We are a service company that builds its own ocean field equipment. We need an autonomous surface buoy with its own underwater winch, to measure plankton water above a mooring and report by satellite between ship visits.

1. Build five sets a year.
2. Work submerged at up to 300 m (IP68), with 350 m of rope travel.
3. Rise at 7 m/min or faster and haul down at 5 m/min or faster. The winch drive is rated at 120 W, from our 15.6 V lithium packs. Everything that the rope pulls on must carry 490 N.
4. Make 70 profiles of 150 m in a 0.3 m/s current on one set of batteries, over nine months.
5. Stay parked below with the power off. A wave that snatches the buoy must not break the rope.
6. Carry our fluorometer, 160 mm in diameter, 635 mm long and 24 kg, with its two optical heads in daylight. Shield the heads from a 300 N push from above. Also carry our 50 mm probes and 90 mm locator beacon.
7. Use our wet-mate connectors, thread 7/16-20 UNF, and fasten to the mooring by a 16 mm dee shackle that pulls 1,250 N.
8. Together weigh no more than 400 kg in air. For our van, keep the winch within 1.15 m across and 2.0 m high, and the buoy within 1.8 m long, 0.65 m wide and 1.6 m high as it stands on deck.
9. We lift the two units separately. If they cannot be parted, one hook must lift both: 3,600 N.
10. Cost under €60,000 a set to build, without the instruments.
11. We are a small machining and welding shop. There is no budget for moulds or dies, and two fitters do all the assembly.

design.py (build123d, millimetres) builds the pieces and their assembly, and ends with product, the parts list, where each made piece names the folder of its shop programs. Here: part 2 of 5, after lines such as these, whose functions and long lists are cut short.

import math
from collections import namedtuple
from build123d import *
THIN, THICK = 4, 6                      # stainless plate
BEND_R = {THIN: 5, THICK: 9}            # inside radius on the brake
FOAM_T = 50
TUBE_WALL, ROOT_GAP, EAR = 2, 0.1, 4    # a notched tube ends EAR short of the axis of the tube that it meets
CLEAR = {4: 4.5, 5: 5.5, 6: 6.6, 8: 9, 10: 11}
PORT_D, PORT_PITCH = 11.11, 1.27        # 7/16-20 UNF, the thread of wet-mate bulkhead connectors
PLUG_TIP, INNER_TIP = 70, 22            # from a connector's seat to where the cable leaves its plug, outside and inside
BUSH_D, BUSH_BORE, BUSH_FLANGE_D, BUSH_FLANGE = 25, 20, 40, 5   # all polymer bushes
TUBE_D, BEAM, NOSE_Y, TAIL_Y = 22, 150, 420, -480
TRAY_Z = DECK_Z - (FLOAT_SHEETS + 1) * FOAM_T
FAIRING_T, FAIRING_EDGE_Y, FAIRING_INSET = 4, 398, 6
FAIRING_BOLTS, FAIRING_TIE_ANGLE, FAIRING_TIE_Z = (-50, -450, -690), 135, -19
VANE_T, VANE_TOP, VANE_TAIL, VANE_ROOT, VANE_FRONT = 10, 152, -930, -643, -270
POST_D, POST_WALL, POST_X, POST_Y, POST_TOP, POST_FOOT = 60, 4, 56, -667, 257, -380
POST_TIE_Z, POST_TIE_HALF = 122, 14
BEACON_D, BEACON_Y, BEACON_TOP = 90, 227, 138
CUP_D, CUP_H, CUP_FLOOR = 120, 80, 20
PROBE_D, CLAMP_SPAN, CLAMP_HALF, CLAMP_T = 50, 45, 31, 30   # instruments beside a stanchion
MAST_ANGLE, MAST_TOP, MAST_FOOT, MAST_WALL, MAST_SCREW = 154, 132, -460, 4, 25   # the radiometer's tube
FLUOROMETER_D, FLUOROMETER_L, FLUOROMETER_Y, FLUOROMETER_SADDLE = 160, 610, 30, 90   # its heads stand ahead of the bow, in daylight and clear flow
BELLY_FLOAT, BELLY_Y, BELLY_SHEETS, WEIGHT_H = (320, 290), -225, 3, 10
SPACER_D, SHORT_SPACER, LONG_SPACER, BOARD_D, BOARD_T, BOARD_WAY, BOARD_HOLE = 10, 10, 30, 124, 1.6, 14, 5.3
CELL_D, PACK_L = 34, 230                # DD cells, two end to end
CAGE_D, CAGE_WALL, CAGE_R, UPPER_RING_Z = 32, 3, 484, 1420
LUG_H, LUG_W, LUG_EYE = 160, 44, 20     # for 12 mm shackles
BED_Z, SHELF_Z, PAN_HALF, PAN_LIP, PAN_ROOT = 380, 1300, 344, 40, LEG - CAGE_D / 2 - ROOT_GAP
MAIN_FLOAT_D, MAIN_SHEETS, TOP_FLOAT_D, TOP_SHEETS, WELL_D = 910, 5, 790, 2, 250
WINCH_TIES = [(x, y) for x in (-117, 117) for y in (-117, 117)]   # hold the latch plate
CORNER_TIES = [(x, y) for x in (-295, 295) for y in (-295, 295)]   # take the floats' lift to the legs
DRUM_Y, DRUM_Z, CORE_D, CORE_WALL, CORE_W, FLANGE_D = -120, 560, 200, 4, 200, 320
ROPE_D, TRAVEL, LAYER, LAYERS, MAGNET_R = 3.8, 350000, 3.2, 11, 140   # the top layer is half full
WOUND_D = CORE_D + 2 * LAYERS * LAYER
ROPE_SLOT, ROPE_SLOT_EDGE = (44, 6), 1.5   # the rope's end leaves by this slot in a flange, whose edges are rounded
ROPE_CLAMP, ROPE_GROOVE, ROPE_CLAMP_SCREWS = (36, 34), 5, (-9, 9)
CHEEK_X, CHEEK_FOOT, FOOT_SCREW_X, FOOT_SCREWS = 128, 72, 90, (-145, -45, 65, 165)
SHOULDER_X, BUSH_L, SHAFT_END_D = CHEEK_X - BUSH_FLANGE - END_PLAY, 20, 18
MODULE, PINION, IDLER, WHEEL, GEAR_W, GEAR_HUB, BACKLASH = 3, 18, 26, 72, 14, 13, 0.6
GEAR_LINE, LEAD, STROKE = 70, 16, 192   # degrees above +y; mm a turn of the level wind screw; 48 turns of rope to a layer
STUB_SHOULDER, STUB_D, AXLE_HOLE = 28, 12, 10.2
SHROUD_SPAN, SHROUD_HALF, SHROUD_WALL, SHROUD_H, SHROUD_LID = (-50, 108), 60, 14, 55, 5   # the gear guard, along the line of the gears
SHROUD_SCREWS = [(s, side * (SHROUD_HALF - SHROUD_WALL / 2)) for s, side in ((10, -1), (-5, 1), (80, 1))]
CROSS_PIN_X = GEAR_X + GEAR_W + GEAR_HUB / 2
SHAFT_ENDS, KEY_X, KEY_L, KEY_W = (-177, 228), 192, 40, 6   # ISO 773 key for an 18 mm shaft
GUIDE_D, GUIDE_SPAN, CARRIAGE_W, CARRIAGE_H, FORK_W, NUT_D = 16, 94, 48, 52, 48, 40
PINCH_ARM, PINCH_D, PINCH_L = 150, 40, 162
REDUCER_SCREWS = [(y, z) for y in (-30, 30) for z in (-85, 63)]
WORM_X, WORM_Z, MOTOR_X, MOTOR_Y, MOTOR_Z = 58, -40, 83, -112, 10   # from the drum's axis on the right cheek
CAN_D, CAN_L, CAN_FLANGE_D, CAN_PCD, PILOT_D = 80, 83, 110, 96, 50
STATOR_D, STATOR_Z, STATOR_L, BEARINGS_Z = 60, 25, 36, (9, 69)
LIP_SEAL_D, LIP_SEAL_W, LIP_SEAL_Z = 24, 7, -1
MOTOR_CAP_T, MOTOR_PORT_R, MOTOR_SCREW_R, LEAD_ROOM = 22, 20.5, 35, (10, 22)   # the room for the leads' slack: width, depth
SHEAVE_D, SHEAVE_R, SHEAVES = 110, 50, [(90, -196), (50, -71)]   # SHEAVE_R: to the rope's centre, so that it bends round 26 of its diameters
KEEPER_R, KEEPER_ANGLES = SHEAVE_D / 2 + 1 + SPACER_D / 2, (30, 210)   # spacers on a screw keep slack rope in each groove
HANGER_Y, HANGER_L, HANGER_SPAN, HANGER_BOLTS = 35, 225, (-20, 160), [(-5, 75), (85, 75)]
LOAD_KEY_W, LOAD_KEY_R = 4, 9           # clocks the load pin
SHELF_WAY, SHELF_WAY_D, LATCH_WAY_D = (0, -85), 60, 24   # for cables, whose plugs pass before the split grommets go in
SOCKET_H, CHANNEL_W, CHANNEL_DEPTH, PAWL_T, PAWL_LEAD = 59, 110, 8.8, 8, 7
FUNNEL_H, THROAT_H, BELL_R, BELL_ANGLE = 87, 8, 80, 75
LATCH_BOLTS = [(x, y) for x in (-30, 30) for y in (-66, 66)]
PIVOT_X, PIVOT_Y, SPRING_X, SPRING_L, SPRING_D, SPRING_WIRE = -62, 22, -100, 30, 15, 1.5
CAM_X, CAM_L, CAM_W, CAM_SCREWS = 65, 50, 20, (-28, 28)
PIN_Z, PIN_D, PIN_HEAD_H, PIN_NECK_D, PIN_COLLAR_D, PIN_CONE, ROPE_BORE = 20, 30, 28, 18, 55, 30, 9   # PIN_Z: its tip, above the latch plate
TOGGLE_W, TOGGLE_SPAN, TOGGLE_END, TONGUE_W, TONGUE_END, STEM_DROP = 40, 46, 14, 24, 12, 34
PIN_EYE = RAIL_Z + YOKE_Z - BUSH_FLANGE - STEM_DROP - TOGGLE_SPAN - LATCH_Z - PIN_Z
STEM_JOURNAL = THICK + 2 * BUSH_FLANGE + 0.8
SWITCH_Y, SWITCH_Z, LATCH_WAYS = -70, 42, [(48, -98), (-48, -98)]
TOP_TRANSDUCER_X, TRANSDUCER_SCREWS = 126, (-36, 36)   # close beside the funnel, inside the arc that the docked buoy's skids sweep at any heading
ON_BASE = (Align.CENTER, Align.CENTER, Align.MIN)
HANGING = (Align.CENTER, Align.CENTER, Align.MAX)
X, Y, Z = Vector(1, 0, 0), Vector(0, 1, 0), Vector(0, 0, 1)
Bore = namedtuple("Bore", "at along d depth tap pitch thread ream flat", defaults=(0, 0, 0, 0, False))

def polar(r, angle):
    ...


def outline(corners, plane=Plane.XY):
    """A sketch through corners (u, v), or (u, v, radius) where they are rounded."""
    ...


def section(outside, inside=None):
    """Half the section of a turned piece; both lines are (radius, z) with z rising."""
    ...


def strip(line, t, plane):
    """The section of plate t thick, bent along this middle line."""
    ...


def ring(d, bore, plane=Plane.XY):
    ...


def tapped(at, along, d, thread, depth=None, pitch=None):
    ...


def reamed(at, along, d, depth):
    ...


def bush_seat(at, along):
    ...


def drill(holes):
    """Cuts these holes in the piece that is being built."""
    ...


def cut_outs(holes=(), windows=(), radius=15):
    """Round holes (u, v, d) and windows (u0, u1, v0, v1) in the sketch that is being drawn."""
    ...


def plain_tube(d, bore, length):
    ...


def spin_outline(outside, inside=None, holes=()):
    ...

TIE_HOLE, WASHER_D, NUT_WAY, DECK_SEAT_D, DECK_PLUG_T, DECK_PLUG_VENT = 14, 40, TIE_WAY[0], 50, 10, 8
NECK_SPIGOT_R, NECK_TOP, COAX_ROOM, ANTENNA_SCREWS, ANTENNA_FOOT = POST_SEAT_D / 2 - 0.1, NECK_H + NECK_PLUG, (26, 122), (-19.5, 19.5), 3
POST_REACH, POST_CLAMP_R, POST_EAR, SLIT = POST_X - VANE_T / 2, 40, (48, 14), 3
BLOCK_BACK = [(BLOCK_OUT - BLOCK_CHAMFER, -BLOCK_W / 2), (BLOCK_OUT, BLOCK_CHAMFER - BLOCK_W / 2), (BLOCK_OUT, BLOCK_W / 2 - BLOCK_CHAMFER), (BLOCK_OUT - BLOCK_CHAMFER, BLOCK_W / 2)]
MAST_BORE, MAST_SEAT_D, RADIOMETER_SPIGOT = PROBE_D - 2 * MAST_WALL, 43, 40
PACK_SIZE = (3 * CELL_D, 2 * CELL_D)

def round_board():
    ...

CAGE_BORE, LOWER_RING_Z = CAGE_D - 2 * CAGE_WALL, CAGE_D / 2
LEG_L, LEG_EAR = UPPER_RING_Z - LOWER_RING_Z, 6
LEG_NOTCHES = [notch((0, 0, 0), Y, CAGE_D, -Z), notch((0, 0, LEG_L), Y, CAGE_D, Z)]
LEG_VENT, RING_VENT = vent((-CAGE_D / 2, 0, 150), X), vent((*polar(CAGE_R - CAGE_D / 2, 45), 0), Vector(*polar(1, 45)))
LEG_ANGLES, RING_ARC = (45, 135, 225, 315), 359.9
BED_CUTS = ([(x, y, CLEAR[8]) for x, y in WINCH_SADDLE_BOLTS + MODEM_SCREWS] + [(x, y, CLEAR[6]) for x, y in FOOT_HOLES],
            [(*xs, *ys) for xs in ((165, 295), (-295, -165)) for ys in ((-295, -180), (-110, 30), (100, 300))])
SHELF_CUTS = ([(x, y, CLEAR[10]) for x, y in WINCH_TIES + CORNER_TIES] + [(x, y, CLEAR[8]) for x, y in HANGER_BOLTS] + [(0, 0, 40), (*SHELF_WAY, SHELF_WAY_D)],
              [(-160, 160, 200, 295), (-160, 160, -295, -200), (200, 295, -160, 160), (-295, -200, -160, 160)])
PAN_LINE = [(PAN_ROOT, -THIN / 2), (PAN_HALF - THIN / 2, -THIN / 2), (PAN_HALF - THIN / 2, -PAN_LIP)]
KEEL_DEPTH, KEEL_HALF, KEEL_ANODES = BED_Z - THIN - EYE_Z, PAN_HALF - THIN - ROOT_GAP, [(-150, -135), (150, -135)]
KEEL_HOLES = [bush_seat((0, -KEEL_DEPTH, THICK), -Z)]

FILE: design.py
def make_cage_ring():
    """Rolled; its butt joint is welded all round, and lies under a leg."""
    with BuildPart() as part:
        revolve(ring(CAGE_D, CAGE_BORE, Plane((CAGE_R, 0, 0), X, Y)), Axis.Z, RING_ARC)
        drill([RING_VENT])
    return part.part


def make_cage_leg():
    with BuildPart() as part:
        extrude(ring(CAGE_D, CAGE_BORE, Plane.XY.offset(LEG_EAR)), LEG_L - 2 * LEG_EAR)
        drill([*LEG_NOTCHES, LEG_VENT])
    return part.part


def make_lifting_lug():
    """Stands on the upper ring over each leg, with its eye above the main float."""
    with BuildPart() as part:
        with BuildSketch():
            SlotCenterToCenter(2 * LUG_H, LUG_W, rotation=90)
            split(bisect_by=Plane((0, LEG_EAR / 2, 0), z_dir=Y))
            cut_outs([(0, 0, CAGE_D + 2 * ROOT_GAP), (0, LUG_H, LUG_EYE)])
        extrude(amount=THICK)
    return part.part


def pan_plan(holes, windows):
    with BuildSketch() as sketch:
        Rectangle(2 * PAN_ROOT, 2 * PAN_ROOT)
        cut_outs(holes, windows)
    return sketch.sketch


def pan(cuts):
    """Its four lips are beams, welded end-on to the legs."""
    with BuildPart() as part:
        extrude(pan_plan(*cuts), -THIN)
        for a in (0, 90, 180, 270):
            extrude(strip(PAN_LINE, THIN, Plane.XZ.rotated((0, 0, a))), PAN_ROOT, both=True)
    return part.part


def make_winch_bed():
    return pan(BED_CUTS)


def make_float_shelf():
    return pan(SHELF_CUTS)


def keel_plan():
    with BuildSketch() as sketch:
        end = [(KEEL_HALF, THIN - PAN_LIP), (KEEL_HALF, -BEND_R[THIN]), (KEEL_HALF - BEND_R[THIN], 0)]
        add(outline([(-u, v) for u, v in end[::-1]] + [(0, -KEEL_DEPTH - 42, 32)] + end))
        add(outline([(-230, -50, 12), (0, 45 - KEEL_DEPTH, 25), (230, -50, 12)]), mode=Mode.SUBTRACT)
        cut_outs([(*at, CLEAR[8]) for at in KEEL_ANODES])
    return sketch.sketch


def make_keel():
    """Welded under the bed and to its lips; ends in the eye for the mooring's 16 mm shackle."""
    with BuildPart() as part:
        extrude(keel_plan(), THICK)
        drill(KEEL_HOLES)
    return part.part


def winch_float(d, ties):
    with BuildPart() as part:
        with BuildSketch():
            Circle(d / 2)
            cut_outs([(0, 0, WELL_D)] + [(x, y, TIE_HOLE) for x, y in ties])
        extrude(amount=FOAM_T)
    return part.part


def make_main_float_sheet():
    return winch_float(MAIN_FLOAT_D, WINCH_TIES + CORNER_TIES)


def make_top_float_sheet():
    return winch_float(TOP_FLOAT_D, WINCH_TIES)


# ================================================================ drum, level wind, pinch roller
# On the cheeks, (u, v) is (y, z) from the drum's axis.
IDLER_AT = polar(MODULE * (PINION + IDLER) / 2, GEAR_LINE)
SCREW_AT = polar(MODULE * (PINION + 2 * IDLER + WHEEL) / 2, GEAR_LINE)
GUIDE_AT = (SCREW_AT[0] + GUIDE_SPAN, SCREW_AT[1])
SHEAVE_Y = -DRUM_Y - SCREW_AT[0]   # from the level wind screw to the plane of the rope
PINCH_AT = (-PINCH_ARM, (WOUND_D + PINCH_D) / 2)
SENSOR_AT = polar(MAGNET_R, 45)
CHEEK_BASE, CHEEK_SPAN = BED_Z - DRUM_Z, (-170, 190)
CHEEK_ROOT = CHEEK_BASE + 25
CHEEK_BORES = [(0, 0), SCREW_AT]
JOURNAL_D = BUSH_BORE - 0.3   # a bush closes 0.1 as it is pressed in, and 0.06 more as it swells
SHAFT_HALF = [(BUSH_D / 2, SHOULDER_X), (JOURNAL_D / 2, SHOULDER_X), (JOURNAL_D / 2, CHEEK_X + BUSH_L), (SHAFT_END_D / 2 - 0.01, CHEEK_X + BUSH_L + 1)]
SHAFT_RIGHT, SHAFT_LEFT = [SHAFT_HALF + [(SHAFT_END_D / 2 - 0.01, abs(end) - 1), (SHAFT_END_D / 2 - 1, abs(end))] for end in SHAFT_ENDS[::-1]]
SHAFT_HOLES = [reamed((0, SHAFT_END_D / 2, CROSS_PIN_X), -Y, 5, 21)]
KEY_DEPTH = 3.5
SCREW_ANODE_HOLE = tapped((0, 0, -SHAFT_ENDS[0]), -Z, 6, 14)
ROPE_SLOT_R, FLANGE_WINDOW_D = (CORE_D + ROPE_SLOT[1]) / 2, 48
*FLANGE_WINDOWS, ROPE_CLAMP_AT = [polar(60, a) for a in range(0, 360, 60)]
MAGNETS = [polar(MAGNET_R, a) for a in (0, 90, 180, 270)]
FLANGE_HOLES = [Bore((x, y, THIN), -Z, 8.1, THIN + 1) for x, y in MAGNETS] + [tapped((ROPE_CLAMP_AT[0], ROPE_CLAMP_AT[1] + y, THIN), -Z, 4, THIN + 2) for y in ROPE_CLAMP_SCREWS]
ROPE_CLAMP_HOLES = [Bore((0, y, 0), Z, CLEAR[4], THICK + 0.5) for y in ROPE_CLAMP_SCREWS]
BUSH_R = BUSH_D / 2 + 0.048   # pressed; what bears on its flange keeps each bush in
DRUM_BUSH = [(BUSH_FLANGE_D / 2, -BUSH_FLANGE), (BUSH_FLANGE_D / 2, 0), (BUSH_R, 0), (BUSH_R, BUSH_L - 1), (BUSH_D / 2 - 0.5, BUSH_L)]
SWIVEL_BUSH = DRUM_BUSH[:3] + [(BUSH_R, THICK / 2 - 0.6), (BUSH_D / 2 - 0.3, THICK / 2 - 0.2)]
EYE_BUSH = [(BUSH_FLANGE_D / 2, -9)] + SWIVEL_BUSH[1:]   # a pair fills the shackle's jaw
GEAR_HUB_D = 36
GEAR_HOLES = [reamed((0, GEAR_HUB_D / 2, GEAR_W + GEAR_HUB / 2), -Y, 5, 39)]
GUIDE_HOLES = [tapped((0, 0, side * CHEEK_X), Z * -side, 8, 17) for side in (-1, 1)]
STUB_THREAD, STUB_GROOVE = 22, (STUB_SHOULDER + GEAR_W + 0.4, 1.3, 9)   # the groove takes a DIN 6799 clip of 9
STUB_END = STUB_GROOVE[0] + 4
STUB_SCREW = [(4, -STUB_THREAD), (5, 1 - STUB_THREAD), (5, 0), (10, 0)]
STUB_JOURNAL = [(10, STUB_SHOULDER), (STUB_D / 2 - 0.05, STUB_SHOULDER), (STUB_D / 2 - 0.05, STUB_END - 0.5), (STUB_D / 2 - 0.55, STUB_END)]
STUB_HOLES = [Bore((11, 0, STUB_SHOULDER / 2), -X, 5, 23)]   # for a tommy bar, against the nut
SHEAVE_SLOT, NUT_SEAT_D, GUIDE_BORE = GEAR_W + 0.6, NUT_D + 0.1, GUIDE_D + 0.2
CARRIAGE_HOLES = [reamed((SHEAVE_R, SHEAVE_Y - FORK_W / 2, CARRIAGE_H / 2), Y, STUB_D - 0.03, FORK_W + 3), Bore((0, 0, 0), Z, CLEAR[5], 9)]
FORK_T, FORK_EAR, FORK_ARM = 24, (112, CHEEK_X - 1.2), (PINCH_L / 2 + 0.5, 96)
FORK_HOLES = [hole for side in (-1, 1) for hole in (Bore((side * FORK_EAR[1], 0, FORK_T / 2), X * -side, GUIDE_D + 0.5, 18),
                                                     Bore((side * FORK_ARM[1], PINCH_ARM, FORK_T / 2), X * -side, 10.2, 17))]
PINCH_ROLLER = [(PINCH_D / 2 - 2, -PINCH_L / 2), (PINCH_D / 2, 2 - PINCH_L / 2), (PINCH_D / 2, PINCH_L / 2 - 2), (PINCH_D / 2 - 2, PINCH_L / 2)]
PINCH_HOLES = [reamed((0, 0, side * PINCH_L / 2), Z * -side, 9.98, 22) for side in (-1, 1)]


def cheek_holes(side):
    """Holes that are drilled after bending; side is 1 on the right, under the reducer."""
    def face(u, v):
        return (side * THICK, u, v), X * -side
    holes = [bush_seat(*face(*at)) for at in CHEEK_BORES]
    holes += [tapped((side * (FOOT_SCREW_X - CHEEK_X), u, CHEEK_BASE), Z, 6, THICK + 2) for u in FOOT_SCREWS]
    if side > 0:
        holes += [tapped(*face(*at), 6, THICK + 2) for at in REDUCER_SCREWS] + [tapped(*face(*SENSOR_AT), 12, THICK + 2, pitch=1)]
    else:
        holes += [tapped(*face(*tuple(Vector(at).rotate(Axis.Z, GEAR_LINE))[:2]), 5, THICK + 2) for at in SHROUD_SCREWS]
    return holes


def cheek_line(side):
    return [(side * (CHEEK_FOOT - CHEEK_X), CHEEK_BASE + THICK / 2), (side * THICK / 2, CHEEK_BASE + THICK / 2), (side * THICK / 2, CHEEK_ROOT)]


def cheek_plan(side):
    with BuildSketch() as sketch:
        add(outline([(CHEEK_SPAN[0], CHEEK_ROOT), (CHEEK_SPAN[1], CHEEK_ROOT), (CHEEK_SPAN[1], 230, 20), (50, 230, 20), (CHEEK_SPAN[0], 168, 20)]))
        if side > 0:   # the carriage's sheave passes through at the end of its stroke
            cut_outs(windows=[(-DRUM_Y - FORK_W / 2 - 2, -DRUM_Y + FORK_W / 2 + 2, SCREW_AT[1] - SHEAVE_D / 2 - 5, 260)])
        cut_outs([(*at, CLEAR[8]) for at in (GUIDE_AT, PINCH_AT)] + [(*IDLER_AT, AXLE_HOLE)] * (side < 0), [(-140, -65, -125, 115), (65, 160, -125, 65)])
    return sketch.sketch


def cheek(side):
    with BuildPart() as part:
        extrude(Plane.YZ * cheek_plan(side), side * THICK, dir=X)
        extrude(strip(cheek_line(side), THICK, Plane.XZ.offset(-CHEEK_SPAN[0])), CHEEK_SPAN[1] - CHEEK_SPAN[0], dir=Y)
        drill(cheek_holes(side))
    return part.part


def make_drive_cheek():
    return cheek(1)


def make_gear_cheek():
    return cheek(-1)


def make_drum_shaft():
    with BuildPart() as part:
        revolve(section([(r, -z) for r, z in SHAFT_LEFT[::-1]] + SHAFT_RIGHT), Axis.Z)
        with BuildSketch(Plane.YZ.offset(SHAFT_END_D / 2 - KEY_DEPTH)):
            with Locations((0, KEY_X)):
                SlotOverall(KEY_L, KEY_W, rotation=90)
        extrude(amount=KEY_W, mode=Mode.SUBTRACT)
        drill(SHAFT_HOLES)
    return part.part


def make_drum_core():
    return plain_tube(CORE_D, CORE_D - 2 * CORE_WALL, CORE_W)


def flange_plan():
    with BuildSketch() as sketch:
        Circle(FLANGE_D / 2)
        cut_outs([(0, 0, BUSH_D + 0.3)] + [(*at, FLANGE_WINDOW_D) for at in FLANGE_WINDOWS])
        with Locations((ROPE_SLOT_R, 0)):
            SlotOverall(*ROPE_SLOT, rotation=90, mode=Mode.SUBTRACT)
    return sketch.sketch


def make_drum_flange():
    with BuildPart() as part:
        extrude(flange_plan(), THIN)
        slot_rims = [face.inner_wires().sort_by_distance(X * FLANGE_D)[0] for face in part.faces().filter_by(Plane.XY)]
        fillet([edge for rim in slot_rims for edge in rim.edges()], ROPE_SLOT_EDGE)
        drill(FLANGE_HOLES)
    return part.part


def rope_clamp_plan():
    with BuildSketch() as sketch:
        RectangleRounded(*ROPE_CLAMP, 4)
    return sketch.sketch


def make_rope_clamp():
    """On the outside of the flange. Its half-round groove squeezes the rope's end to two thirds of its height."""
    with BuildPart() as part:
        extrude(rope_clamp_plan(), THICK)
        extrude(ring(ROPE_GROOVE, 0, Plane.YZ), ROPE_CLAMP[0] / 2, both=True, mode=Mode.SUBTRACT)
        drill(ROPE_CLAMP_HOLES)
    return part.part


def bush_bore(outside):
    return [(BUSH_BORE / 2 + 0.5, outside[0][1]), (BUSH_BORE / 2, outside[0][1] + 0.5), (BUSH_BORE / 2, outside[-1][1])]


def make_drum_bush():
    """Runs wet on a stainless journal."""
    with BuildPart() as part:
        revolve(section(DRUM_BUSH, bush_bore(DRUM_BUSH)), Axis.Z)
    return part.part


def make_swivel_bush():
    """A pair in the yoke."""
    with BuildPart() as part:
        revolve(section(SWIVEL_BUSH, bush_bore(SWIVEL_BUSH)), Axis.Z)
    return part.part


def make_eye_bush():
    """A pair insulates the mooring eye."""
    with BuildPart() as part:
        revolve(section(EYE_BUSH, bush_bore(EYE_BUSH)), Axis.Z)
    return part.part


def teeth(count):
    """An involute spur gear of 20 degrees, with a tooth on +x."""
    pitch, angle = MODULE * count / 2, math.radians(20)
    base, root, tip = pitch * math.cos(angle), pitch - 1.25 * MODULE, pitch + MODULE

    def half(r):
        roll = math.acos(min(base / r, 1))
        return math.degrees((math.pi * MODULE - BACKLASH) / (4 * pitch) + math.tan(angle) - angle - math.tan(roll) + roll)
    start, step = max(base, root), 360 / count
    radii = [start + (tip - start) * share for share in (0, 0.15, 0.5, 1)]
    with BuildLine() as tooth:
        for side in (-1, 1):
            Spline(*[polar(r, side * half(r)) for r in radii])
            if root < start:
                Line(polar(root, side * half(start)), polar(start, side * half(start)))
        CenterArc((0, 0), tip, -half(tip), 2 * half(tip))
        CenterArc((0, 0), root, half(start), step - 2 * half(start))
    with BuildSketch() as sketch:
        make_face([edge.rotate(Axis.Z, step * k) for k in range(count) for edge in tooth.edges()])
    return sketch.sketch


def gear(count, bore, hub):
    with BuildPart() as part:
        extrude(teeth(count), GEAR_W)
        if hub:
            Cylinder(GEAR_HUB_D / 2, GEAR_W + GEAR_HUB, align=ON_BASE)
            drill(GEAR_HOLES)
        Cylinder(bore / 2, GEAR_W + GEAR_HUB, align=ON_BASE, mode=Mode.SUBTRACT)
    return part.part


def make_drum_pinion():
    return gear(PINION, SHAFT_END_D, True)


def make_idler_gear():
    return gear(IDLER, STUB_D, False)


def make_screw_gear():
    return gear(WHEEL, SHAFT_END_D, True)


SHROUD_HOLES = [Bore((x, y, z), way, CLEAR[5], SHROUD_H / 2 + 2) for x, y in SHROUD_SCREWS for z, way in ((0, Z), (SHROUD_H, -Z))]


def shroud_plan(inset=0, beyond=0):
    start, end, half = SHROUD_SPAN[0] + inset, SHROUD_SPAN[1] + beyond, SHROUD_HALF - inset
    return outline([(start, -half, 40 - inset), (end, -half, 9), (end, half, 9), (start, half, 40 - inset)])


def make_gear_guard():
    """Keeps fingers and slack rope out of both meshes."""
    with BuildPart() as part:
        extrude(shroud_plan(), SHROUD_H)
        extrude(Plane.XY.offset(SHROUD_LID) * shroud_plan(SHROUD_WALL, 12), SHROUD_H, mode=Mode.SUBTRACT)
        drill(SHROUD_HOLES)
    return part.part


def stub(holes):
    z, width, d = STUB_GROOVE
    groove = [(STUB_D / 2 - 0.05, z), (d / 2, z), (d / 2, z + width), (STUB_D / 2 - 0.05, z + width)]
    with BuildPart() as part:
        revolve(section(STUB_SCREW + STUB_JOURNAL[:2] + groove + STUB_JOURNAL[2:]), Axis.Z)
        drill(holes)
    return part.part


def make_stub_axle():
    """Carries the idler, and the tension sensor's first sheave."""
    return stub(STUB_HOLES)


GUIDE_ROD = [(GUIDE_D / 2 - 0.5, -CHEEK_X), (GUIDE_D / 2, 0.5 - CHEEK_X), (GUIDE_D / 2, CHEEK_X - 0.5), (GUIDE_D / 2 - 0.5, CHEEK_X)]


def make_guide_rod():
    with BuildPart() as part:
        revolve(section(GUIDE_ROD), Axis.Z)
        drill(GUIDE_HOLES)
    return part.part


def carriage_plan():
    """Seen from above, with the level wind screw along x. The slot's round end keeps slack rope on the sheave."""
    back, tip, (near, far) = CARRIAGE_W / 2, SHEAVE_R + 16, (SHEAVE_Y - FORK_W / 2, SHEAVE_Y + FORK_W / 2)
    with BuildSketch() as sketch:
        add(outline([(-back, -28, 3), (back, -28, 3), (back, near, 8), (tip, near, 3), (tip, far, 3), (back, far, 8), (back, GUIDE_SPAN + 18, 3), (-back, GUIDE_SPAN + 18, 3)]))
        with Locations((SHEAVE_R, SHEAVE_Y)):
            SlotCenterToCenter(SHEAVE_D + 1, SHEAVE_SLOT, mode=Mode.SUBTRACT)
    return sketch.sketch


def make_carriage():
    with BuildPart() as part:
        extrude(carriage_plan(), CARRIAGE_H)
        with BuildSketch(Plane.YZ):
            for y, d in ((0, NUT_SEAT_D), (GUIDE_SPAN, GUIDE_BORE)):
                with Locations((y, CARRIAGE_H / 2)):
                    Circle(d / 2)
        extrude(amount=CARRIAGE_W / 2 + 8, both=True, mode=Mode.SUBTRACT)
        drill(CARRIAGE_HOLES)
    return part.part


# The roller pin, the pinch roller and its pins lie in acetal, cut off from every anode, and so are of bronze, which needs none.
ROLLER_PIN, PINCH_PIN, KNURL_L = (STUB_D, FORK_W), (10, 35), 8


def pin_line(d, length):
    return [(d / 2 - 0.5, 0), (d / 2, 0.5), (d / 2, length - 0.5), (d / 2 - 0.5, length)]


def make_roller_pin():
    """The axle of the carriage's sheave. Its outer end is knurled, and so keeps its grip in wet acetal."""
    return spin_outline(pin_line(*ROLLER_PIN))


def make_pinch_pin():
    """Its inner end is knurled, and pressed into the roller."""
    return spin_outline(pin_line(*PINCH_PIN))


def fork_plan():
    half = [(FORK_EAR[0], 20, 6), (FORK_EAR[0], -14, 3), (FORK_EAR[1], -14, 3), (FORK_EAR[1], 45, 10), (FORK_ARM[1], 45, 6),
            (FORK_ARM[1], PINCH_ARM + 13, 3), (FORK_ARM[0], PINCH_ARM + 13, 3), (FORK_ARM[0], 45, 10)]
    return outline(half + [(-x, *rest) for x, *rest in half[::-1]])


def make_pinch_fork():
    with BuildPart() as part:
        extrude(fork_plan(), FORK_T)
        drill(FORK_HOLES)
    return part.part


def make_pinch_roller():
    """Solid, so that its weight keeps slack turns on the drum."""
    with BuildPart() as part:
        revolve(section(PINCH_ROLLER), Axis.Z)
        drill(PINCH_HOLES)
    return part.part


# ================================================================ drum motor: an oil-filled can, z from the reducer's flange
# A lip seal parts the can's thin oil (ISO VG 10, which drags 0.02 N m on the rotor at 4 C) from the worms' (VG 220); each has its own compensator.
BEARING_D, BEARING_BORE, BEARING_W = 26, 10, 8   # 6000
CAN_FLANGE, ROTOR_SEAT_D, WORM_BORE, WORM_FLAT, MOTOR_SHAFT_TIP = 8, 14, 9, 3.5, -28
CAN_SCREWS = [polar(CAN_PCD / 2, a) for a in (45, 135, 225, 315)]
MOTOR_CAP_SCREWS = [polar(MOTOR_SCREW_R, a) for a in (60, 180, 300)]
MOTOR_PORTS = [polar(MOTOR_PORT_R, a) for a in (0, 120, 240)]
CAN_FOOT = [(PILOT_D / 2 - 0.5, -3), (PILOT_D / 2 - 0.02, -2.5), (PILOT_D / 2 - 0.02, 0), (CAN_FLANGE_D / 2 - 0.5, 0), (CAN_FLANGE_D / 2, 0.5)]
CAN_BARREL = [(CAN_FLANGE_D / 2, CAN_FLANGE - 0.5), (CAN_FLANGE_D / 2 - 0.5, CAN_FLANGE), (CAN_D / 2, CAN_FLANGE), (CAN_D / 2, CAN_L - 0.5), (CAN_D / 2 - 0.5, CAN_L)]
CAN_SEAL_SEAT = [(LIP_SEAL_D / 2 + 0.5, -3), (LIP_SEAL_D / 2, -2), (LIP_SEAL_D / 2, LIP_SEAL_Z + LIP_SEAL_W), (10.5, LIP_SEAL_Z + LIP_SEAL_W)]
CAN_FLOOR = BEARINGS_Z[0] + BEARING_W
CAN_BEARING_SEAT = [(10.5, BEARINGS_Z[0]), (BEARING_D / 2, BEARINGS_Z[0]), (BEARING_D / 2, CAN_FLOOR - 0.5), (BEARING_D / 2 + 0.5, CAN_FLOOR)]
CAN_BORE = [(STATOR_D / 2 - 2, CAN_FLOOR), (STATOR_D / 2 - 2, STATOR_Z), (STATOR_D / 2, STATOR_Z), (STATOR_D / 2, CAN_L - 2), (STATOR_D / 2 + 0.6, CAN_L)]
CAN_HOLES = [Bore((x, y, 0), Z, CLEAR[6], CAN_FLANGE + 1) for x, y in CAN_SCREWS] + [tapped((x, y, CAN_L), -Z, 4, 10) for x, y in MOTOR_CAP_SCREWS]
MOTOR_PLUG, MOTOR_PLUG_R, MOTOR_GROOVE = CAN_L - BEARINGS_Z[1], STATOR_D / 2 - 0.03, (-9, 2.65, 57)   # groove: z, width, root; for 2 mm cord
MOTOR_CAP = [(MOTOR_PLUG_R - 0.6, -MOTOR_PLUG), (MOTOR_PLUG_R, 1 - MOTOR_PLUG), (MOTOR_PLUG_R, 0), (CAN_D / 2, 0), (CAN_D / 2, MOTOR_CAP_T - 1), (CAN_D / 2 - 1, MOTOR_CAP_T)]
# Only the inner rings are pressed. The cap slides over the upper bearing, so no force passes the balls, and oil-proof anaerobic retaining compound sets in the gap.
# That bearing then locates the rotor; the lower one slides in the can, and the shoulders of can and cap back both up.
BOND_PLAY, SHOULDER_GAP = 0.04, 0.2
CAP_SEAT_R, CAP_SHOULDER = (BEARING_D + BOND_PLAY) / 2, BEARING_W + SHOULDER_GAP - MOTOR_PLUG
MOTOR_CAP_INSIDE = [(CAP_SEAT_R + 0.5, -MOTOR_PLUG), (CAP_SEAT_R, 0.5 - MOTOR_PLUG), (CAP_SEAT_R, CAP_SHOULDER), (10.5, CAP_SHOULDER), (10.5, -4), (0, -4), (0, MOTOR_CAP_T)]
MOTOR_CAP_HOLES = ([Bore((x, y, MOTOR_CAP_T), -Z, CLEAR[4], MOTOR_CAP_T + 1) for x, y in MOTOR_CAP_SCREWS]
                   + [tapped((x, y, MOTOR_CAP_T), -Z, PORT_D, 16.5, 19, PORT_PITCH) for x, y in MOTOR_PORTS])
SEAT_R = BEARING_BORE / 2 + 0.003   # k5
MOTOR_SHAFT = [(WORM_BORE / 2 - 0.5, MOTOR_SHAFT_TIP), (WORM_BORE / 2 - 0.01, MOTOR_SHAFT_TIP + 0.5), (WORM_BORE / 2 - 0.01, -3), (SEAT_R, -2),
               (SEAT_R, BEARINGS_Z[0] + BEARING_W), (ROTOR_SEAT_D / 2 - 0.02, BEARINGS_Z[0] + BEARING_W), (ROTOR_SEAT_D / 2 - 0.02, BEARINGS_Z[1]),
               (SEAT_R, BEARINGS_Z[1]), (SEAT_R, BEARINGS_Z[1] + BEARING_W - 0.5), (SEAT_R - 0.5, BEARINGS_Z[1] + BEARING_W)]
FLAT_END = -3.5


def make_motor_can():
    with BuildPart() as part:
        revolve(section(CAN_FOOT + CAN_BARREL, CAN_SEAL_SEAT + CAN_BEARING_SEAT + CAN_BORE), Axis.Z)
        drill(CAN_HOLES)
    return part.part


def make_motor_cap():
    """Its connectors go in first; the leads are plugged on to their tails, and their slack lies in the ring round the bearing."""
    z, width, d = MOTOR_GROOVE
    groove = [(MOTOR_PLUG_R, z), (d / 2, z), (d / 2, z + width), (MOTOR_PLUG_R, z + width)]
    with BuildPart() as part:
        revolve(section(MOTOR_CAP[:2] + groove + MOTOR_CAP[2:], MOTOR_CAP_INSIDE), Axis.Z)
        extrude(ring(2 * MOTOR_PORT_R + LEAD_ROOM[0], 2 * MOTOR_PORT_R - LEAD_ROOM[0], Plane.XY.offset(-MOTOR_PLUG)), LEAD_ROOM[1], mode=Mode.SUBTRACT)
        drill(MOTOR_CAP_HOLES)
    return part.part


def make_motor_shaft():
    with BuildPart() as part:
        revolve(section(MOTOR_SHAFT), Axis.Z)
        with Locations((WORM_FLAT, 0, FLAT_END)):
            Box(WORM_BORE, WORM_BORE, -MOTOR_SHAFT_TIP, align=(Align.MIN, Align.CENTER, Align.MAX), mode=Mode.SUBTRACT)
    return part.part


# ================================================================ tension sensor, latch and docking pin
HANGER_LINE = [(95, -THICK / 2), (HANGER_Y + THICK / 2, -THICK / 2), (HANGER_Y + THICK / 2, -HANGER_L)]
KEEPERS = [(x + u, z + v) for (x, z), (u, v) in zip(SHEAVES, [polar(KEEPER_R, angle) for angle in KEEPER_ANGLES])]
SHEAVE_GROOVE, SHEAVE_FLARE, SHEAVE_ROOT, SHEAVE_BORE = 5, 20, SHEAVE_R - ROPE_D / 2 - 0.1, STUB_D + 0.1
PIVOTS = [(PIVOT_X, side * PIVOT_Y) for side in (1, -1)]   # their pins bond pawls and spring to the plate, and so to the anodes
LATCH_PLATE_HOLES = [tapped((TOP_TRANSDUCER_X, y, 0), -Z, 5, THICK + 2) for y in TRANSDUCER_SCREWS] + [reamed((x, y, 0), -Z, 9.98, THICK + 3) for x, y in PIVOTS]
SOCKET_SPAN, SOCKET_HALF, SOCKET_D = (-80, 95), 80, PIN_D + 1
CHANNEL_Z = SOCKET_H - CHANNEL_DEPTH
SOCKET_SIDE_HOLES = [Bore((0, SWITCH_Y, SWITCH_Z), Y, 13, 26), tapped((0, SWITCH_Y, SWITCH_Z), Y, 12, 58, 61, 1)]
SOCKET_BASE_HOLES = [tapped((CAM_X, y, 0), Z, 5, 15) for y in CAM_SCREWS]
FUNNEL = [(89, 0), (90, 1), (90, FUNNEL_H - 3), (87, FUNNEL_H)]
BELL_CORNER = THROAT_H + BELL_R * math.tan(math.radians(BELL_ANGLE / 2))
FUNNEL_INSIDE = [(SOCKET_D / 2 + 0.5, 0), (SOCKET_D / 2, 0.5), (SOCKET_D / 2, BELL_CORNER, BELL_R),
                 (SOCKET_D / 2 + (FUNNEL_H - BELL_CORNER) * math.tan(math.radians(BELL_ANGLE)), FUNNEL_H)]
FUNNEL_HOLES = [tapped((x, y, 0), Z, 8, 19) for x, y in LATCH_BOLTS]
PAWL_HOLES = [reamed((0, 0, PAWL_T), -Z, 10.1, PAWL_T + 3)]
PAWL_HALF, PAWL_LEAD_L, PAWL_LEAD_ANGLE = PIVOT_Y - CAM_W / 2, 30, 30
CAM_SLOT = (12, 8)
# The head is free to rock in the socket, and the collar's 30 degree cone seats in the bell 60 above it. The toggle passes no moment down,
# so 80 N of current lifts on the pawls with under 90 N.
PIN_HEAD = [(8, 0), (PIN_D / 2, 21, PIN_D / 2), (PIN_D / 2, PIN_HEAD_H)]
CONE_SLOPE = math.tan(math.radians(PIN_CONE))
BELL_SEAT = Vector(SOCKET_D / 2 + BELL_R, SOCKET_H + THROAT_H - PIN_Z) + Vector(*polar(BELL_R + 0.03, 180 - PIN_CONE))
CONE_APEX = BELL_SEAT.Y - BELL_SEAT.X / CONE_SLOPE
PIN_WAIST = [(PIN_NECK_D / 2, PIN_HEAD_H), *[(d / 2, CONE_APEX + d / 2 / CONE_SLOPE) for d in (PIN_NECK_D, PIN_COLLAR_D)]]
PIN_TOP, FORK_ROOT, THIMBLE_SLOT = PIN_EYE + TONGUE_END, PIN_EYE - 30, 10
PIN_SHANK = [(PIN_COLLAR_D / 2, FORK_ROOT - (PIN_COLLAR_D - PIN_D) / 2), (PIN_D / 2, FORK_ROOT), (PIN_D / 2, PIN_TOP - 3), (PIN_D / 2 - 3, PIN_TOP)]
PIN_MOUTH = [(7.8, 0), (ROPE_BORE / 2, 0, 3), (ROPE_BORE / 2, 8)]
PIN_HOLES = [reamed((0, PIN_D / 2, PIN_EYE), -Y, 10.1, PIN_D + 1)]
TOGGLE_SLOT = (TONGUE_W + 0.6, 18.5)    # its width, and its depth beyond the bolt
TOGGLE_HOLES = [reamed(way * TOGGLE_W / 2 + Z * z, -way, 10, TOGGLE_W + 3) for way, z in ((Y, 0), (X, TOGGLE_SPAN))]

STEM_FOOT, STEM_FLANGE, STEM_TOP = -STEM_DROP - TONGUE_END, 8, STEM_JOURNAL + 31
STEM_TONGUE = [(PIN_D / 2 - 3, STEM_FOOT), (PIN_D / 2, STEM_FOOT + 3), (PIN_D / 2, -STEM_FLANGE), (BUSH_FLANGE_D / 2, -STEM_FLANGE)]
STEM_STUD = [(BUSH_FLANGE_D / 2, 0), (JOURNAL_D / 2, 0), (JOURNAL_D / 2, STEM_JOURNAL - 0.5), (JOURNAL_D / 2 - 0.5, STEM_JOURNAL), (5, STEM_JOURNAL), (5, STEM_TOP - 1), (4, STEM_TOP)]
STEM_HOLES = [reamed((TONGUE_W / 2, 0, -STEM_DROP), -X, 10.1, TONGUE_W + 3)]


def hanger_holes():
    """Those of the upright leg, in x and z; the load pin's has a keyway."""
    with BuildSketch() as sketch:
        with Locations(*SHEAVES):
            Circle(AXLE_HOLE / 2)
        with Locations(SHEAVES[1]):
            Rectangle(LOAD_KEY_R + 0.5, LOAD_KEY_W + 0.2, align=(Align.MIN, Align.CENTER))
        with Locations(*KEEPERS):
            Circle(CLEAR[5] / 2)
    return sketch.sketch


def make_sheave_hanger():
    with BuildPart() as part:
        extrude(strip(HANGER_LINE, THICK, Plane.YZ.offset(HANGER_SPAN[0])), HANGER_SPAN[1] - HANGER_SPAN[0], dir=X)
        with BuildSketch():
            with Locations(*HANGER_BOLTS):
                Circle(CLEAR[8] / 2)
        extrude(amount=-THICK, mode=Mode.SUBTRACT)
        extrude(Plane.XZ.offset(-HANGER_Y) * hanger_holes(), THICK, dir=Y, mode=Mode.SUBTRACT)
    return part.part


def make_sheave():
    apex = SHEAVE_ROOT + SHEAVE_GROOVE / 2 * (1 - 1 / math.sin(math.radians(SHEAVE_FLARE)))
    out, side = polar(15, SHEAVE_FLARE)
    with BuildPart() as part:
        extrude(ring(SHEAVE_D, SHEAVE_BORE), GEAR_W)
        revolve(outline([(apex, GEAR_W / 2, SHEAVE_GROOVE / 2), (apex + out, GEAR_W / 2 - side), (apex + out, GEAR_W / 2 + side)], Plane.XZ), Axis.Z, mode=Mode.SUBTRACT)
    return part.part


def latch_plate_plan():
    with BuildSketch() as sketch:
        Circle(200)
        cut_outs([(0, 0, 44), (CAM_X, 0, 16)] + [(*at, LATCH_WAY_D) for at in LATCH_WAYS])
        cut_outs([(x, y, CLEAR[10]) for x, y in WINCH_TIES] + [(x, y, CLEAR[8]) for x, y in LATCH_BOLTS] + [(CAM_X, y, CLEAR[5]) for y in CAM_SCREWS])
    return sketch.sketch


def make_latch_plate():
    with BuildPart() as part:
        extrude(latch_plate_plan(), -THICK)
        drill(LATCH_PLATE_HOLES)
    return part.part


def socket_plan():
    relief = [(-27, -SOCKET_HALF), (-17, SWITCH_Y, 12), (17, SWITCH_Y, 12), (27, -SOCKET_HALF)]   # for the dock switch's lock nut
    return outline([(SOCKET_SPAN[0], -SOCKET_HALF, 25), *relief, (SOCKET_SPAN[1], -SOCKET_HALF, 25), (SOCKET_SPAN[1], SOCKET_HALF, 25), (SOCKET_SPAN[0], SOCKET_HALF, 25)])


SOCKET_HOLES = [Bore((x, y, SOCKET_H), -Z, d, SOCKET_H + 0.5, flat=True) for x, y, d in [(0, 0, 25), (CAM_X, 0, 13)] + [(x, y, CLEAR[8]) for x, y in LATCH_BOLTS]]
PIVOT_HOLES = [reamed((x, y, CHANNEL_Z), -Z, 10.02, CHANNEL_Z + 2) for x, y in PIVOTS]


def make_latch_socket():
    """Takes the docking pin's head; the pawls lie in the channel on top, under the funnel."""
    with BuildPart() as part:
        extrude(socket_plan(), SOCKET_H)
        with Locations((0, 0, SOCKET_H)):
            Box(2 * SOCKET_SPAN[1], CHANNEL_W, CHANNEL_DEPTH, align=HANGING, mode=Mode.SUBTRACT)
            Cylinder(SOCKET_D / 2, SOCKET_H, align=HANGING, mode=Mode.SUBTRACT)
        drill(SOCKET_HOLES + PIVOT_HOLES + SOCKET_SIDE_HOLES + SOCKET_BASE_HOLES)
    return part.part


def make_funnel():
    """A bell mouth, and all that leaning rope touches as it leaves the winch: it bends round 42 of its diameters, and presses with 0.3 MPa."""
    with BuildPart() as part:
        revolve(section(FUNNEL, FUNNEL_INSIDE), Axis.Z)
        drill(FUNNEL_HOLES)
    return part.part


def pawl_plan():
    """From its pivot. The heel has a tongue for the spring; the cam works on the tail."""
    half, heel, seat, tail = PAWL_HALF, SPRING_X - PIVOT_X, SPRING_L / 2 - PIVOT_Y, CAM_X + CAM_L / 2 + 3 - PIVOT_X
    return outline([(heel - 9, seat, 1), (heel - 4, seat), (heel - 4, seat - 5, 2), (heel + 4, seat - 5, 2), (heel + 4, seat), (heel + 12, seat),
                    (heel + 20, -half), (tail, -half, 3), (tail, half, 8), (heel - 9, half, 8)])


def pawl_lead():
    """The outline, on a pawl's inner face, of the lead-in that lets the pin's tip push it aside."""
    with BuildSketch(Plane.XZ.offset(PAWL_HALF)) as sketch:
        with Locations((-PIVOT_X, PAWL_T + 1)):
            SlotCenterToCenter(PAWL_LEAD_L, 2 * (PAWL_LEAD + 1))
    return sketch.sketch


def make_pawl():
    with BuildPart() as part:
        extrude(pawl_plan(), PAWL_T)
        extrude(pawl_lead(), -(PAWL_LEAD + 0.5) * math.tan(math.radians(PAWL_LEAD_ANGLE)), taper=90 - PAWL_LEAD_ANGLE, mode=Mode.SUBTRACT)
        drill(PAWL_HOLES)
    return part.part


def make_counter_pawl():
    with BuildPart() as part:
        mirror(make_pawl(), Plane.XZ)
    return part.part


def make_latch_cam():
    with BuildPart() as part:
        with BuildSketch():
            SlotOverall(CAM_L, CAM_W)
            SlotOverall(*CAM_SLOT, mode=Mode.SUBTRACT)
        extrude(amount=PAWL_T)
    return part.part


def make_latch_spring():
    return plain_tube(SPRING_D, SPRING_D - 2 * SPRING_WIRE, SPRING_L)


def fork_cuts():
    """Seen along x: the thimble's slot, and a flat on each side."""
    with BuildSketch(Plane.YZ) as sketch:
        with Locations(*[(side * (TONGUE_W + THIMBLE_SLOT) / 2, PIN_TOP) for side in (-1, 0, 1)]):
            SlotOverall(2 * (PIN_TOP - FORK_ROOT), THIMBLE_SLOT, rotation=90)
    return sketch.sketch


def make_docking_pin():
    """Hangs free on the toggle, and so lies in line with the rope, which runs up its bore to an eye splice round a thimble on the toggle's bolt."""
    with BuildPart() as part:
        revolve(section(PIN_HEAD + PIN_WAIST + PIN_SHANK, PIN_MOUTH + [(ROPE_BORE / 2, PIN_TOP)]), Axis.Z)
        extrude(fork_cuts(), PIN_D, both=True, mode=Mode.SUBTRACT)
        drill(PIN_HOLES)
    return part.part


def toggle_slots():
    """The lower one, along x, and the upper one, along y."""
    width, depth = TOGGLE_SLOT
    return [outline([(-width / 2, root, 8), (width / 2, root, 8), (width / 2, mouth), (-width / 2, mouth)], plane)
            for plane, root, mouth in ((Plane.YZ, depth, -2 * TOGGLE_END), (Plane.XZ, TOGGLE_SPAN - depth, TOGGLE_SPAN + 2 * TOGGLE_END))]


def make_toggle():
    """Lets the buoy pitch and roll on its pin."""
    with BuildPart() as part:
        with Locations((0, 0, TOGGLE_SPAN / 2)):
            Box(TOGGLE_W, TOGGLE_W, TOGGLE_SPAN + 2 * TOGGLE_END)
        for slot in toggle_slots():
            extrude(slot, TOGGLE_W, both=True, mode=Mode.SUBTRACT)
        drill(TOGGLE_HOLES)
    return part.part


def make_swivel_stem():
    """Turns in the yoke's bushes, which so bear only the pull and its lean."""
    with BuildPart() as part:
        revolve(section(STEM_TONGUE + STEM_STUD), Axis.Z)
        with Locations(*[(side * (TONGUE_W + 10) / 2, 0, -STEM_FLANGE) for side in (-1, 1)]):
            Box(10, PIN_D, -STEM_FOOT, align=HANGING, mode=Mode.SUBTRACT)
        drill(STEM_HOLES)
    return part.part


# ================================================================ bought: fasteners, seals, bearings
HEADS = {4: (7, 3), 5: (8.5, 4), 6: (10, 5), 8: (13, 6), 10: (16, 8)}   # ISO 4762: head, key
NUTS = {5: (8, 4.7, 6.2), 6: (10, 5.2, 7), 8: (13, 6.8, 9.2), 10: (16, 8.4, 11.4)}   # ISO 7040: flats, hexagon, height
THIN_NUTS = {6: (10, 3.2), 12: (18, 6)}   # ISO 4035


def hexagon(flats, z=0):
    with BuildSketch(Plane.XY.offset(z)) as sketch:
        RegularPolygon(flats / 2, 6, major_radius=False)
    return sketch.sketch


def make_screw(d, length):
    with BuildPart() as part:
        revolve(section([(d / 2 - 0.6, -length), (d / 2, 0.6 - length), (d / 2, 0), (HEADS[d][0] / 2, 0), (HEADS[d][0] / 2, d)]), Axis.Z)
        extrude(hexagon(HEADS[d][1], d), -0.55 * d, mode=Mode.SUBTRACT)
    return part.part


def make_button_screw(d, length):
    with BuildPart() as part:
        revolve(section([(d / 2, -length), (d / 2, 0), (0.95 * d, 0), (0.95 * d, 0.1 * d), (0.7 * d, 0.38 * d), (0.38 * d, 0.55 * d)]), Axis.Z)
        extrude(hexagon(0.6 * d, 0.55 * d), -0.33 * d, mode=Mode.SUBTRACT)
    return part.part


def make_shoulder_screw():
    """ISO 7379, 10 x 40."""
    with BuildPart() as part:
        revolve(section([(3.4, -TOGGLE_W - 13), (4, -TOGGLE_W - 12.4), (4, -TOGGLE_W), (4.98, -TOGGLE_W), (4.98, 0), (8, 0), (8, 7)]), Axis.Z)
        extrude(hexagon(5, 7), -4, mode=Mode.SUBTRACT)
    return part.part


def make_lock_nut(d):
    flats, body, height = NUTS[d]
    with BuildPart() as part:
        extrude(hexagon(flats), body)
        Cylinder(0.46 * flats, height, align=ON_BASE)
        Cylinder(d / 2, height, align=ON_BASE, mode=Mode.SUBTRACT)
    return part.part


def make_thin_nut(d):
    flats, height = THIN_NUTS[d]
    with BuildPart() as part:
        extrude(hexagon(flats), height)
        Cylinder(d / 2, height, align=ON_BASE, mode=Mode.SUBTRACT)
    return part.part


def make_rod(d, length):
    return spin_outline([(d / 2, -length), (d / 2, 0)])


def make_dowel(d, length):
    return spin_outline([(d / 2 - 0.4, 0), (d / 2, 0.4), (d / 2, length - 0.4), (d / 2 - 0.4, length)])


def make_o_ring(bore, cord):
    with BuildPart() as part:
        Torus((bore + cord) / 2, cord / 2)
    return part.part


def make_bearing_ring(inner):
    return plain_tube(15.1, BEARING_BORE, BEARING_W) if inner else plain_tube(BEARING_D, 15.5, BEARING_W)


def make_lip_seal():
    r = LIP_SEAL_D / 2 + 0.03
    return spin_outline([(r, 0), (r, LIP_SEAL_W)], [(5.4, 0), (5.4, 3), (SEAT_R, 4), (6.5, 5.5), (6.5, 1.5), (10.5, 1.5), (10.5, LIP_SEAL_W)])


def make_thimble():
    return spin_outline([(10.5, -4), (10.5, -2.5), (7, -1.5), (7, 1.5), (10.5, 2.5), (10.5, 4)], [(5.2, -4), (5.2, 4)])


def make_clip():
    with BuildPart() as part:
        extrude(ring(18.5, 9), 1.1)
        Box(10, 7.6, 1.1, align=(Align.MIN, Align.CENTER, Align.MIN), mode=Mode.SUBTRACT)
    return part.part


def make_key():
    with BuildPart() as part:
        with BuildSketch(Plane.YZ):
            SlotOverall(KEY_L, KEY_W, rotation=90)
        extrude(amount=KEY_W)
    return part.part


def make_eye_bolt():
    """DIN 580 M8 with a long shank, for a tag line."""
    with BuildPart() as part:
        revolve(section([(4, -25), (4, 0), (10, 0), (10, 3), (6, 7)]), Axis.Z)
        with Locations(Plane.XZ.shift_origin((0, 0, 18))):
            Torus(14, 4)
    return part.part


# Zinc for a year at 50 mA/m2: 4.7 kg on the winch's 4.5 m2, 2.3 kg on the buoy's 1.8 m2, and 0.3 kg on each housing, the swivel and the level wind screw.
# Bolts bear only on the steel cores.
ANODE_HUB, CAP_ANODE_H = 8, 33


def make_anode():
    return spin_outline([(50, 0), (50, 18), (43, 25)], [(4.5, 0), (4.5, ANODE_HUB), (13, ANODE_HUB), (15, 25)])


def make_cap_anode():
    return spin_outline([(22, 0), (22, 26), (17, CAP_ANODE_H - 1), (6, CAP_ANODE_H - 1), (6, CAP_ANODE_H)], [(3.3, 0), (3.3, CAP_ANODE_H)])


def make_nut_anode():
    with BuildPart() as part:
        extrude(hexagon(17), 6)
        revolve(section([(21, 6), (21, 34), (14, 42)]), Axis.Z)
        Cylinder(5, 17, align=ON_BASE, mode=Mode.SUBTRACT)
    return part.part


def make_trim_weight():
    return spin_outline([(38, 0), (38, WEIGHT_H - 3), (35, WEIGHT_H)], [(4.5, 0), (4.5, WEIGHT_H)])


def make_shackle():
    """A 16 mm dee shackle, hanging from its pin's axis along x."""
    with BuildPart() as part:
        with BuildLine(Plane.XZ) as path:
            FilletPolyline((-21, -12), (-21, -74), (21, -74), (21, -12), radius=20)
        sweep(ring(16, 0, Plane((-21, 0, -12))), path.line)
        for side in (-1, 1):
            extrude(ring(40, 0, Plane.YZ.offset(side * 21)), 8.5, both=True)
        extrude(ring(19, 0, Plane.YZ), 30, both=True, mode=Mode.SUBTRACT)
    return part.part


def make_shackle_pin():
    return spin_outline([(8.5, -61), (9.5, -60), (9.5, 0), (14, 0), (14, 8), (12, 10)])


def band(inside, width):
    """A cable tie round this outline."""
    with BuildPart() as part:
        with BuildSketch():
            add(offset(inside, 1.4, mode=Mode.PRIVATE))
            add(inside, mode=Mode.SUBTRACT)
        extrude(amount=width / 2, both=True)
    return part.part


def wrapped(d, corners):
    """The outline that a band takes round a cylinder and on over these corners."""
    def touch(corner, side):
        return polar(d / 2, math.degrees(math.atan2(corner[1], corner[0]) + side * math.acos(d / 2 / math.hypot(*corner))))
    first, last = touch(corners[0], -1), touch(corners[-1], 1)
    with BuildSketch() as sketch:
        with BuildLine():
            Polyline(first, *corners, last)
            ThreePointArc(last, (-d / 2, 0), first)
        make_face()
    return sketch.sketch


def make_float_tie():
    return band(wrapped(BEACON_D, BLOCK_BACK), 7)


def make_post_tie():
    near, far = POST_REACH - 1.5, POST_REACH + VANE_T
    return band(wrapped(POST_D, [(near, -POST_TIE_HALF), (far, -POST_TIE_HALF), (far, POST_TIE_HALF), (near, POST_TIE_HALF)]), 6)


def make_fairing_tie():
    face = TUBE_D / 2 + FAIRING_T + 0.1
    return band(wrapped(TUBE_D, [(TUBE_D / 2, FAIRING_TIE_Z + 2), (face, FAIRING_TIE_Z + 2), (face, -FAIRING_INSET)]), 4)


def make_cable_tie(d):
    """Round a tube of d and three cables side by side."""
    return band(wrapped(d, [polar(d / 2 + (8 if d == TUBE_D else 6), angle * 32 / d) for angle in (-27, -9, 9, 27)]), 5)


def make_grommet(hole, bore, plate):
    lip = hole / 2 + 2
    return spin_outline([(lip, -plate - 2), (lip, -plate), (hole / 2, -plate), (hole / 2, 0), (lip, 0), (lip, 2)], [(bore / 2, -plate - 2), (bore / 2, 2)])


def make_fender():
    with BuildPart() as part:
        extrude(ring(TUBE_D + 6, TUBE_D), 150)
        Box(TUBE_D, TUBE_D - 2, 150, align=(Align.MAX, Align.CENTER, Align.MIN), mode=Mode.SUBTRACT)
    return part.part


# ================================================================ bought: connectors, packs, instruments
def socket_on(z):
    """The line of a connector's hexagon and socket, standing at z."""
    return [(10, z), (10, z + 8), (8, z + 8), (8, z + 28)]


def make_connector():
    """Drawn with the keyed plug on its tail, which is pushed on after the connector is screwed home."""
    with BuildPart() as part:
        revolve(section([(4.5, -INNER_TIP), (4.5, -12.7), (PORT_D / 2, -12.7), (PORT_D / 2, 0), (8, 0), (8, 28)]), Axis.Z)
        extrude(hexagon(19), 8)
    return part.part


def make_plug():
    """Keyed by its guide pin, and locked by its threaded sleeve."""
    return spin_outline([(11, 10), (11, 40), (7.5, 42), (7.5, 56), (5, PLUG_TIP)], [(8, 10), (8, 28), (0, 28), (0, PLUG_TIP)])


def make_vent_plug():
    with BuildPart() as part:
        Cylinder(PORT_D / 2, 12, align=HANGING)
        extrude(hexagon(17), 7)
    return part.part


def make_pack(cells):
    with BuildPart() as part:
        with BuildSketch():
            RectangleRounded(cells * CELL_D, PACK_SIZE[1], CELL_D / 2 - 0.1)
        extrude(amount=PACK_L)
    return part.part


def make_card(size):
    """A bought module on the same round card as the boards, with its parts as one block."""
    with BuildPart() as part:
        add(round_board())
        with Locations((0, 0, BOARD_T)):
            Box(*size, align=ON_BASE)
        Cylinder(BOARD_WAY / 2, LONG_SPACER, align=ON_BASE, mode=Mode.SUBTRACT)
    return part.part


def make_fluorometer():
    r, end = FLUOROMETER_D / 2, FLUOROMETER_L
    with BuildPart() as part:
        revolve(section([(r - 2, -end), (r, 2 - end), (r, -2), (r - 2, 0), *socket_on(0)]), Axis.Z)
        with Locations((-36, 0, -end), (36, 0, -end)):
            Cylinder(26, 25, align=HANGING)
    return part.part


def make_ctd():
    with BuildPart() as part:
        revolve(section([(21, -205), (21, -160), (PROBE_D / 2, -156), (PROBE_D / 2, 0), *socket_on(0)]), Axis.Z)
        with Locations((0, 0, -182)):
            Box(PROBE_D, 22, 30, mode=Mode.SUBTRACT)
    return part.part


def make_oxygen_sensor():
    return spin_outline([(14, -160), (18, -150), (18, -125), (PROBE_D / 2, -118), (PROBE_D / 2, 0), *socket_on(0)])


def make_transducer():
    return spin_outline([(8, -165), (32, -165, 20), (32, -115), (PROBE_D / 2, -110), (PROBE_D / 2, 0), *socket_on(0)])


RADIOMETER_L, RADIOMETER_R = 200, MAST_SEAT_D / 2 - 0.1
RADIOMETER_HOLE = tapped((-RADIOMETER_R, 0, MAST_SCREW - RADIOMETER_L), X, 4, 8)


def make_radiometer():
    """Drawn from its connector, with its collector looking along -z."""
    head = [(4, -62), (4, -60), (20, -60), (23.5, -56), (23.5, 0), (RADIOMETER_R, 0), (RADIOMETER_R, RADIOMETER_SPIGOT - 1), (19.5, RADIOMETER_SPIGOT + 1)]
    return spin_outline([(r, z - RADIOMETER_L) for r, z in head] + [(19.5, 0), *socket_on(0)], holes=[RADIOMETER_HOLE])


def make_light_sensor():
    """Its stud is wider than the plug on its cable, which so goes through the seat."""
    with BuildPart() as part:
        revolve(section([(12, -22), (12, 0), (14, 0), (14, 165, 6), (6, 165)]), Axis.Z)
        with Locations((-5, -3, 160)):
            Cylinder(6, 80, align=ON_BASE)
        with Locations((-5, -3, 240)):
            Sphere(8)
    return part.part


def make_antenna():
    return spin_outline([(4, -10), (4, 0), (23.5, 0), (23.5, ANTENNA_FOOT), (14, ANTENNA_FOOT), (14, 100), (10, 110)],
                        holes=[Bore((x, 0, 0), Z, CLEAR[4], ANTENNA_FOOT + 1) for x in ANTENNA_SCREWS])


BEACON_FOOT, BEACON_SEAMS, PULL_RING_R = TRAY_Z + CUP_FLOOR, (84, 114), 14
BEACON_EYE = Rot(0, 0, 29) * Pos(66, 0, 71)


def make_beacon():
    """Drawn about its axis at rail height: case, banded head and its lid, pressure switch, magnet switch and rod aerial."""
    r = BEACON_D / 2
    with BuildPart() as part:
        revolve(section([(r - 2, BEACON_FOOT), (r, BEACON_FOOT + 2), (r, 70), (r + 2, 72), (r + 2, BEACON_TOP - 3), (r - 1, BEACON_TOP), (36, BEACON_TOP), (35, BEACON_TOP + 2)]), Axis.Z)
        for z in BEACON_SEAMS:
            extrude(ring(BEACON_D + 6, BEACON_D + 1, Plane.XY.offset(z)), 1.5, both=True, mode=Mode.SUBTRACT)
        with Locations((*polar(31, 25), BEACON_TOP)):
            add(spin_outline([(14, 0), (14, 8), (16, 10), (16, 22), (13.5, 26), (13.5, 218, 11), (1, 218)]))
        for angle, d, reach, z in ((29, 50, 86, 100), (-25, 40, 64, 102)):
            with Locations(Plane((0, 0, z), z_dir=polar(1, angle))):
                add(spin_outline([(d / 2 - 6, 30), (d / 2 - 6, 45), (d / 2, 49), (d / 2, reach, d / 2 - 7), (2, reach)]))
        extrude(BEACON_EYE * ring(14, 7, Plane.YZ), 1.5, both=True)
    return part.part


def make_beacon_ring():
    """The pull ring of its switch."""
    with BuildPart() as part:
        Torus(PULL_RING_R, 2.5, rotation=(90, 0, 0))
    return part.part


def make_modem():
    return spin_outline([(r, -300 - z) for r, z in socket_on(0)[::-1]] + [(POST_D / 2, -300), (POST_D / 2, 0), *socket_on(0)])


def make_top_transducer():
    with BuildPart() as part:
        with BuildSketch():
            SlotOverall(92, 56, rotation=90)
            cut_outs([(0, y, CLEAR[5]) for y in TRANSDUCER_SCREWS])
        extrude(amount=6)
        revolve(section([(25, 6), (25, 50), (28, 54), (28, 105, 20), (4, 105)]), Axis.Z)
    return part.part


def make_proximity_sensor():
    return spin_outline([(6, 0), (6, 62), (4, 64), (4, 72)])


def make_load_pin():
    with BuildPart() as part:
        add(stub(()))
        Box(LOAD_KEY_R, LOAD_KEY_W, THICK - 1, align=(Align.MIN, Align.CENTER, Align.MAX))
        with Locations((0, 0, -STUB_THREAD)):
            Cylinder(3.5, 10, align=HANGING)
    return part.part


# ================================================================ bought: motors, reducer, level wind screw, rope
def make_stator():
    return spin_outline([(STATOR_D / 2 - 3, -6), (STATOR_D / 2 - 3, 0), (STATOR_D / 2 - 0.02, 0), (STATOR_D / 2 - 0.02, STATOR_L), (STATOR_D / 2 - 3, STATOR_L), (STATOR_D / 2 - 3, STATOR_L + 5)],
                        [(16, -6), (16, STATOR_L + 5)])


def make_rotor():
    return plain_tube(31, ROTOR_SEAT_D, STATOR_L)


def make_compensator():
    return spin_outline([(PORT_D / 2, -12), (PORT_D / 2, 0), (9, 0), (9, 10), (15, 16), (15, 90, 10), (3, 90)])


def worm_parts(play):
    """Input worm, middle shaft and output wheel as plain blanks, each about its own z; with play, the room that they take."""
    worm = [(9 + play, -74 - play), (9 + play, -69 + play), (6.5 + play, -69 + play), (6.5 + play, -31 - play), (8 + play, -31 - play), (8 + play, -4 + play)]
    middle = [(9.5 + play, -135 - play), (9.5 + play, MOTOR_Y - 6 - play), (18 + play, MOTOR_Y - 6 - play), (18 + play, MOTOR_Y + 6 + play),
              (9.5 + play, MOTOR_Y + 6 + play), (9.5 + play, 35 + play)]
    wheel = [(15 + play, 22 - play), (15 + play, WORM_X - 9 - play), (30 + play, WORM_X - 9 - play), (30 + play, WORM_X + 9 + play),
             (15 + play, WORM_X + 9 + play), (15 + play, 94 + play)]
    return [spin_outline(line) for line in (worm, middle, wheel)]


REDUCER_HOLES = [*[tapped((MOTOR_X + x, MOTOR_Y + y, MOTOR_Z), -Z, 6, 14) for x, y in CAN_SCREWS], tapped((WORM_X, 0, 50), -Z, PORT_D, 14, 20, PORT_PITCH)]
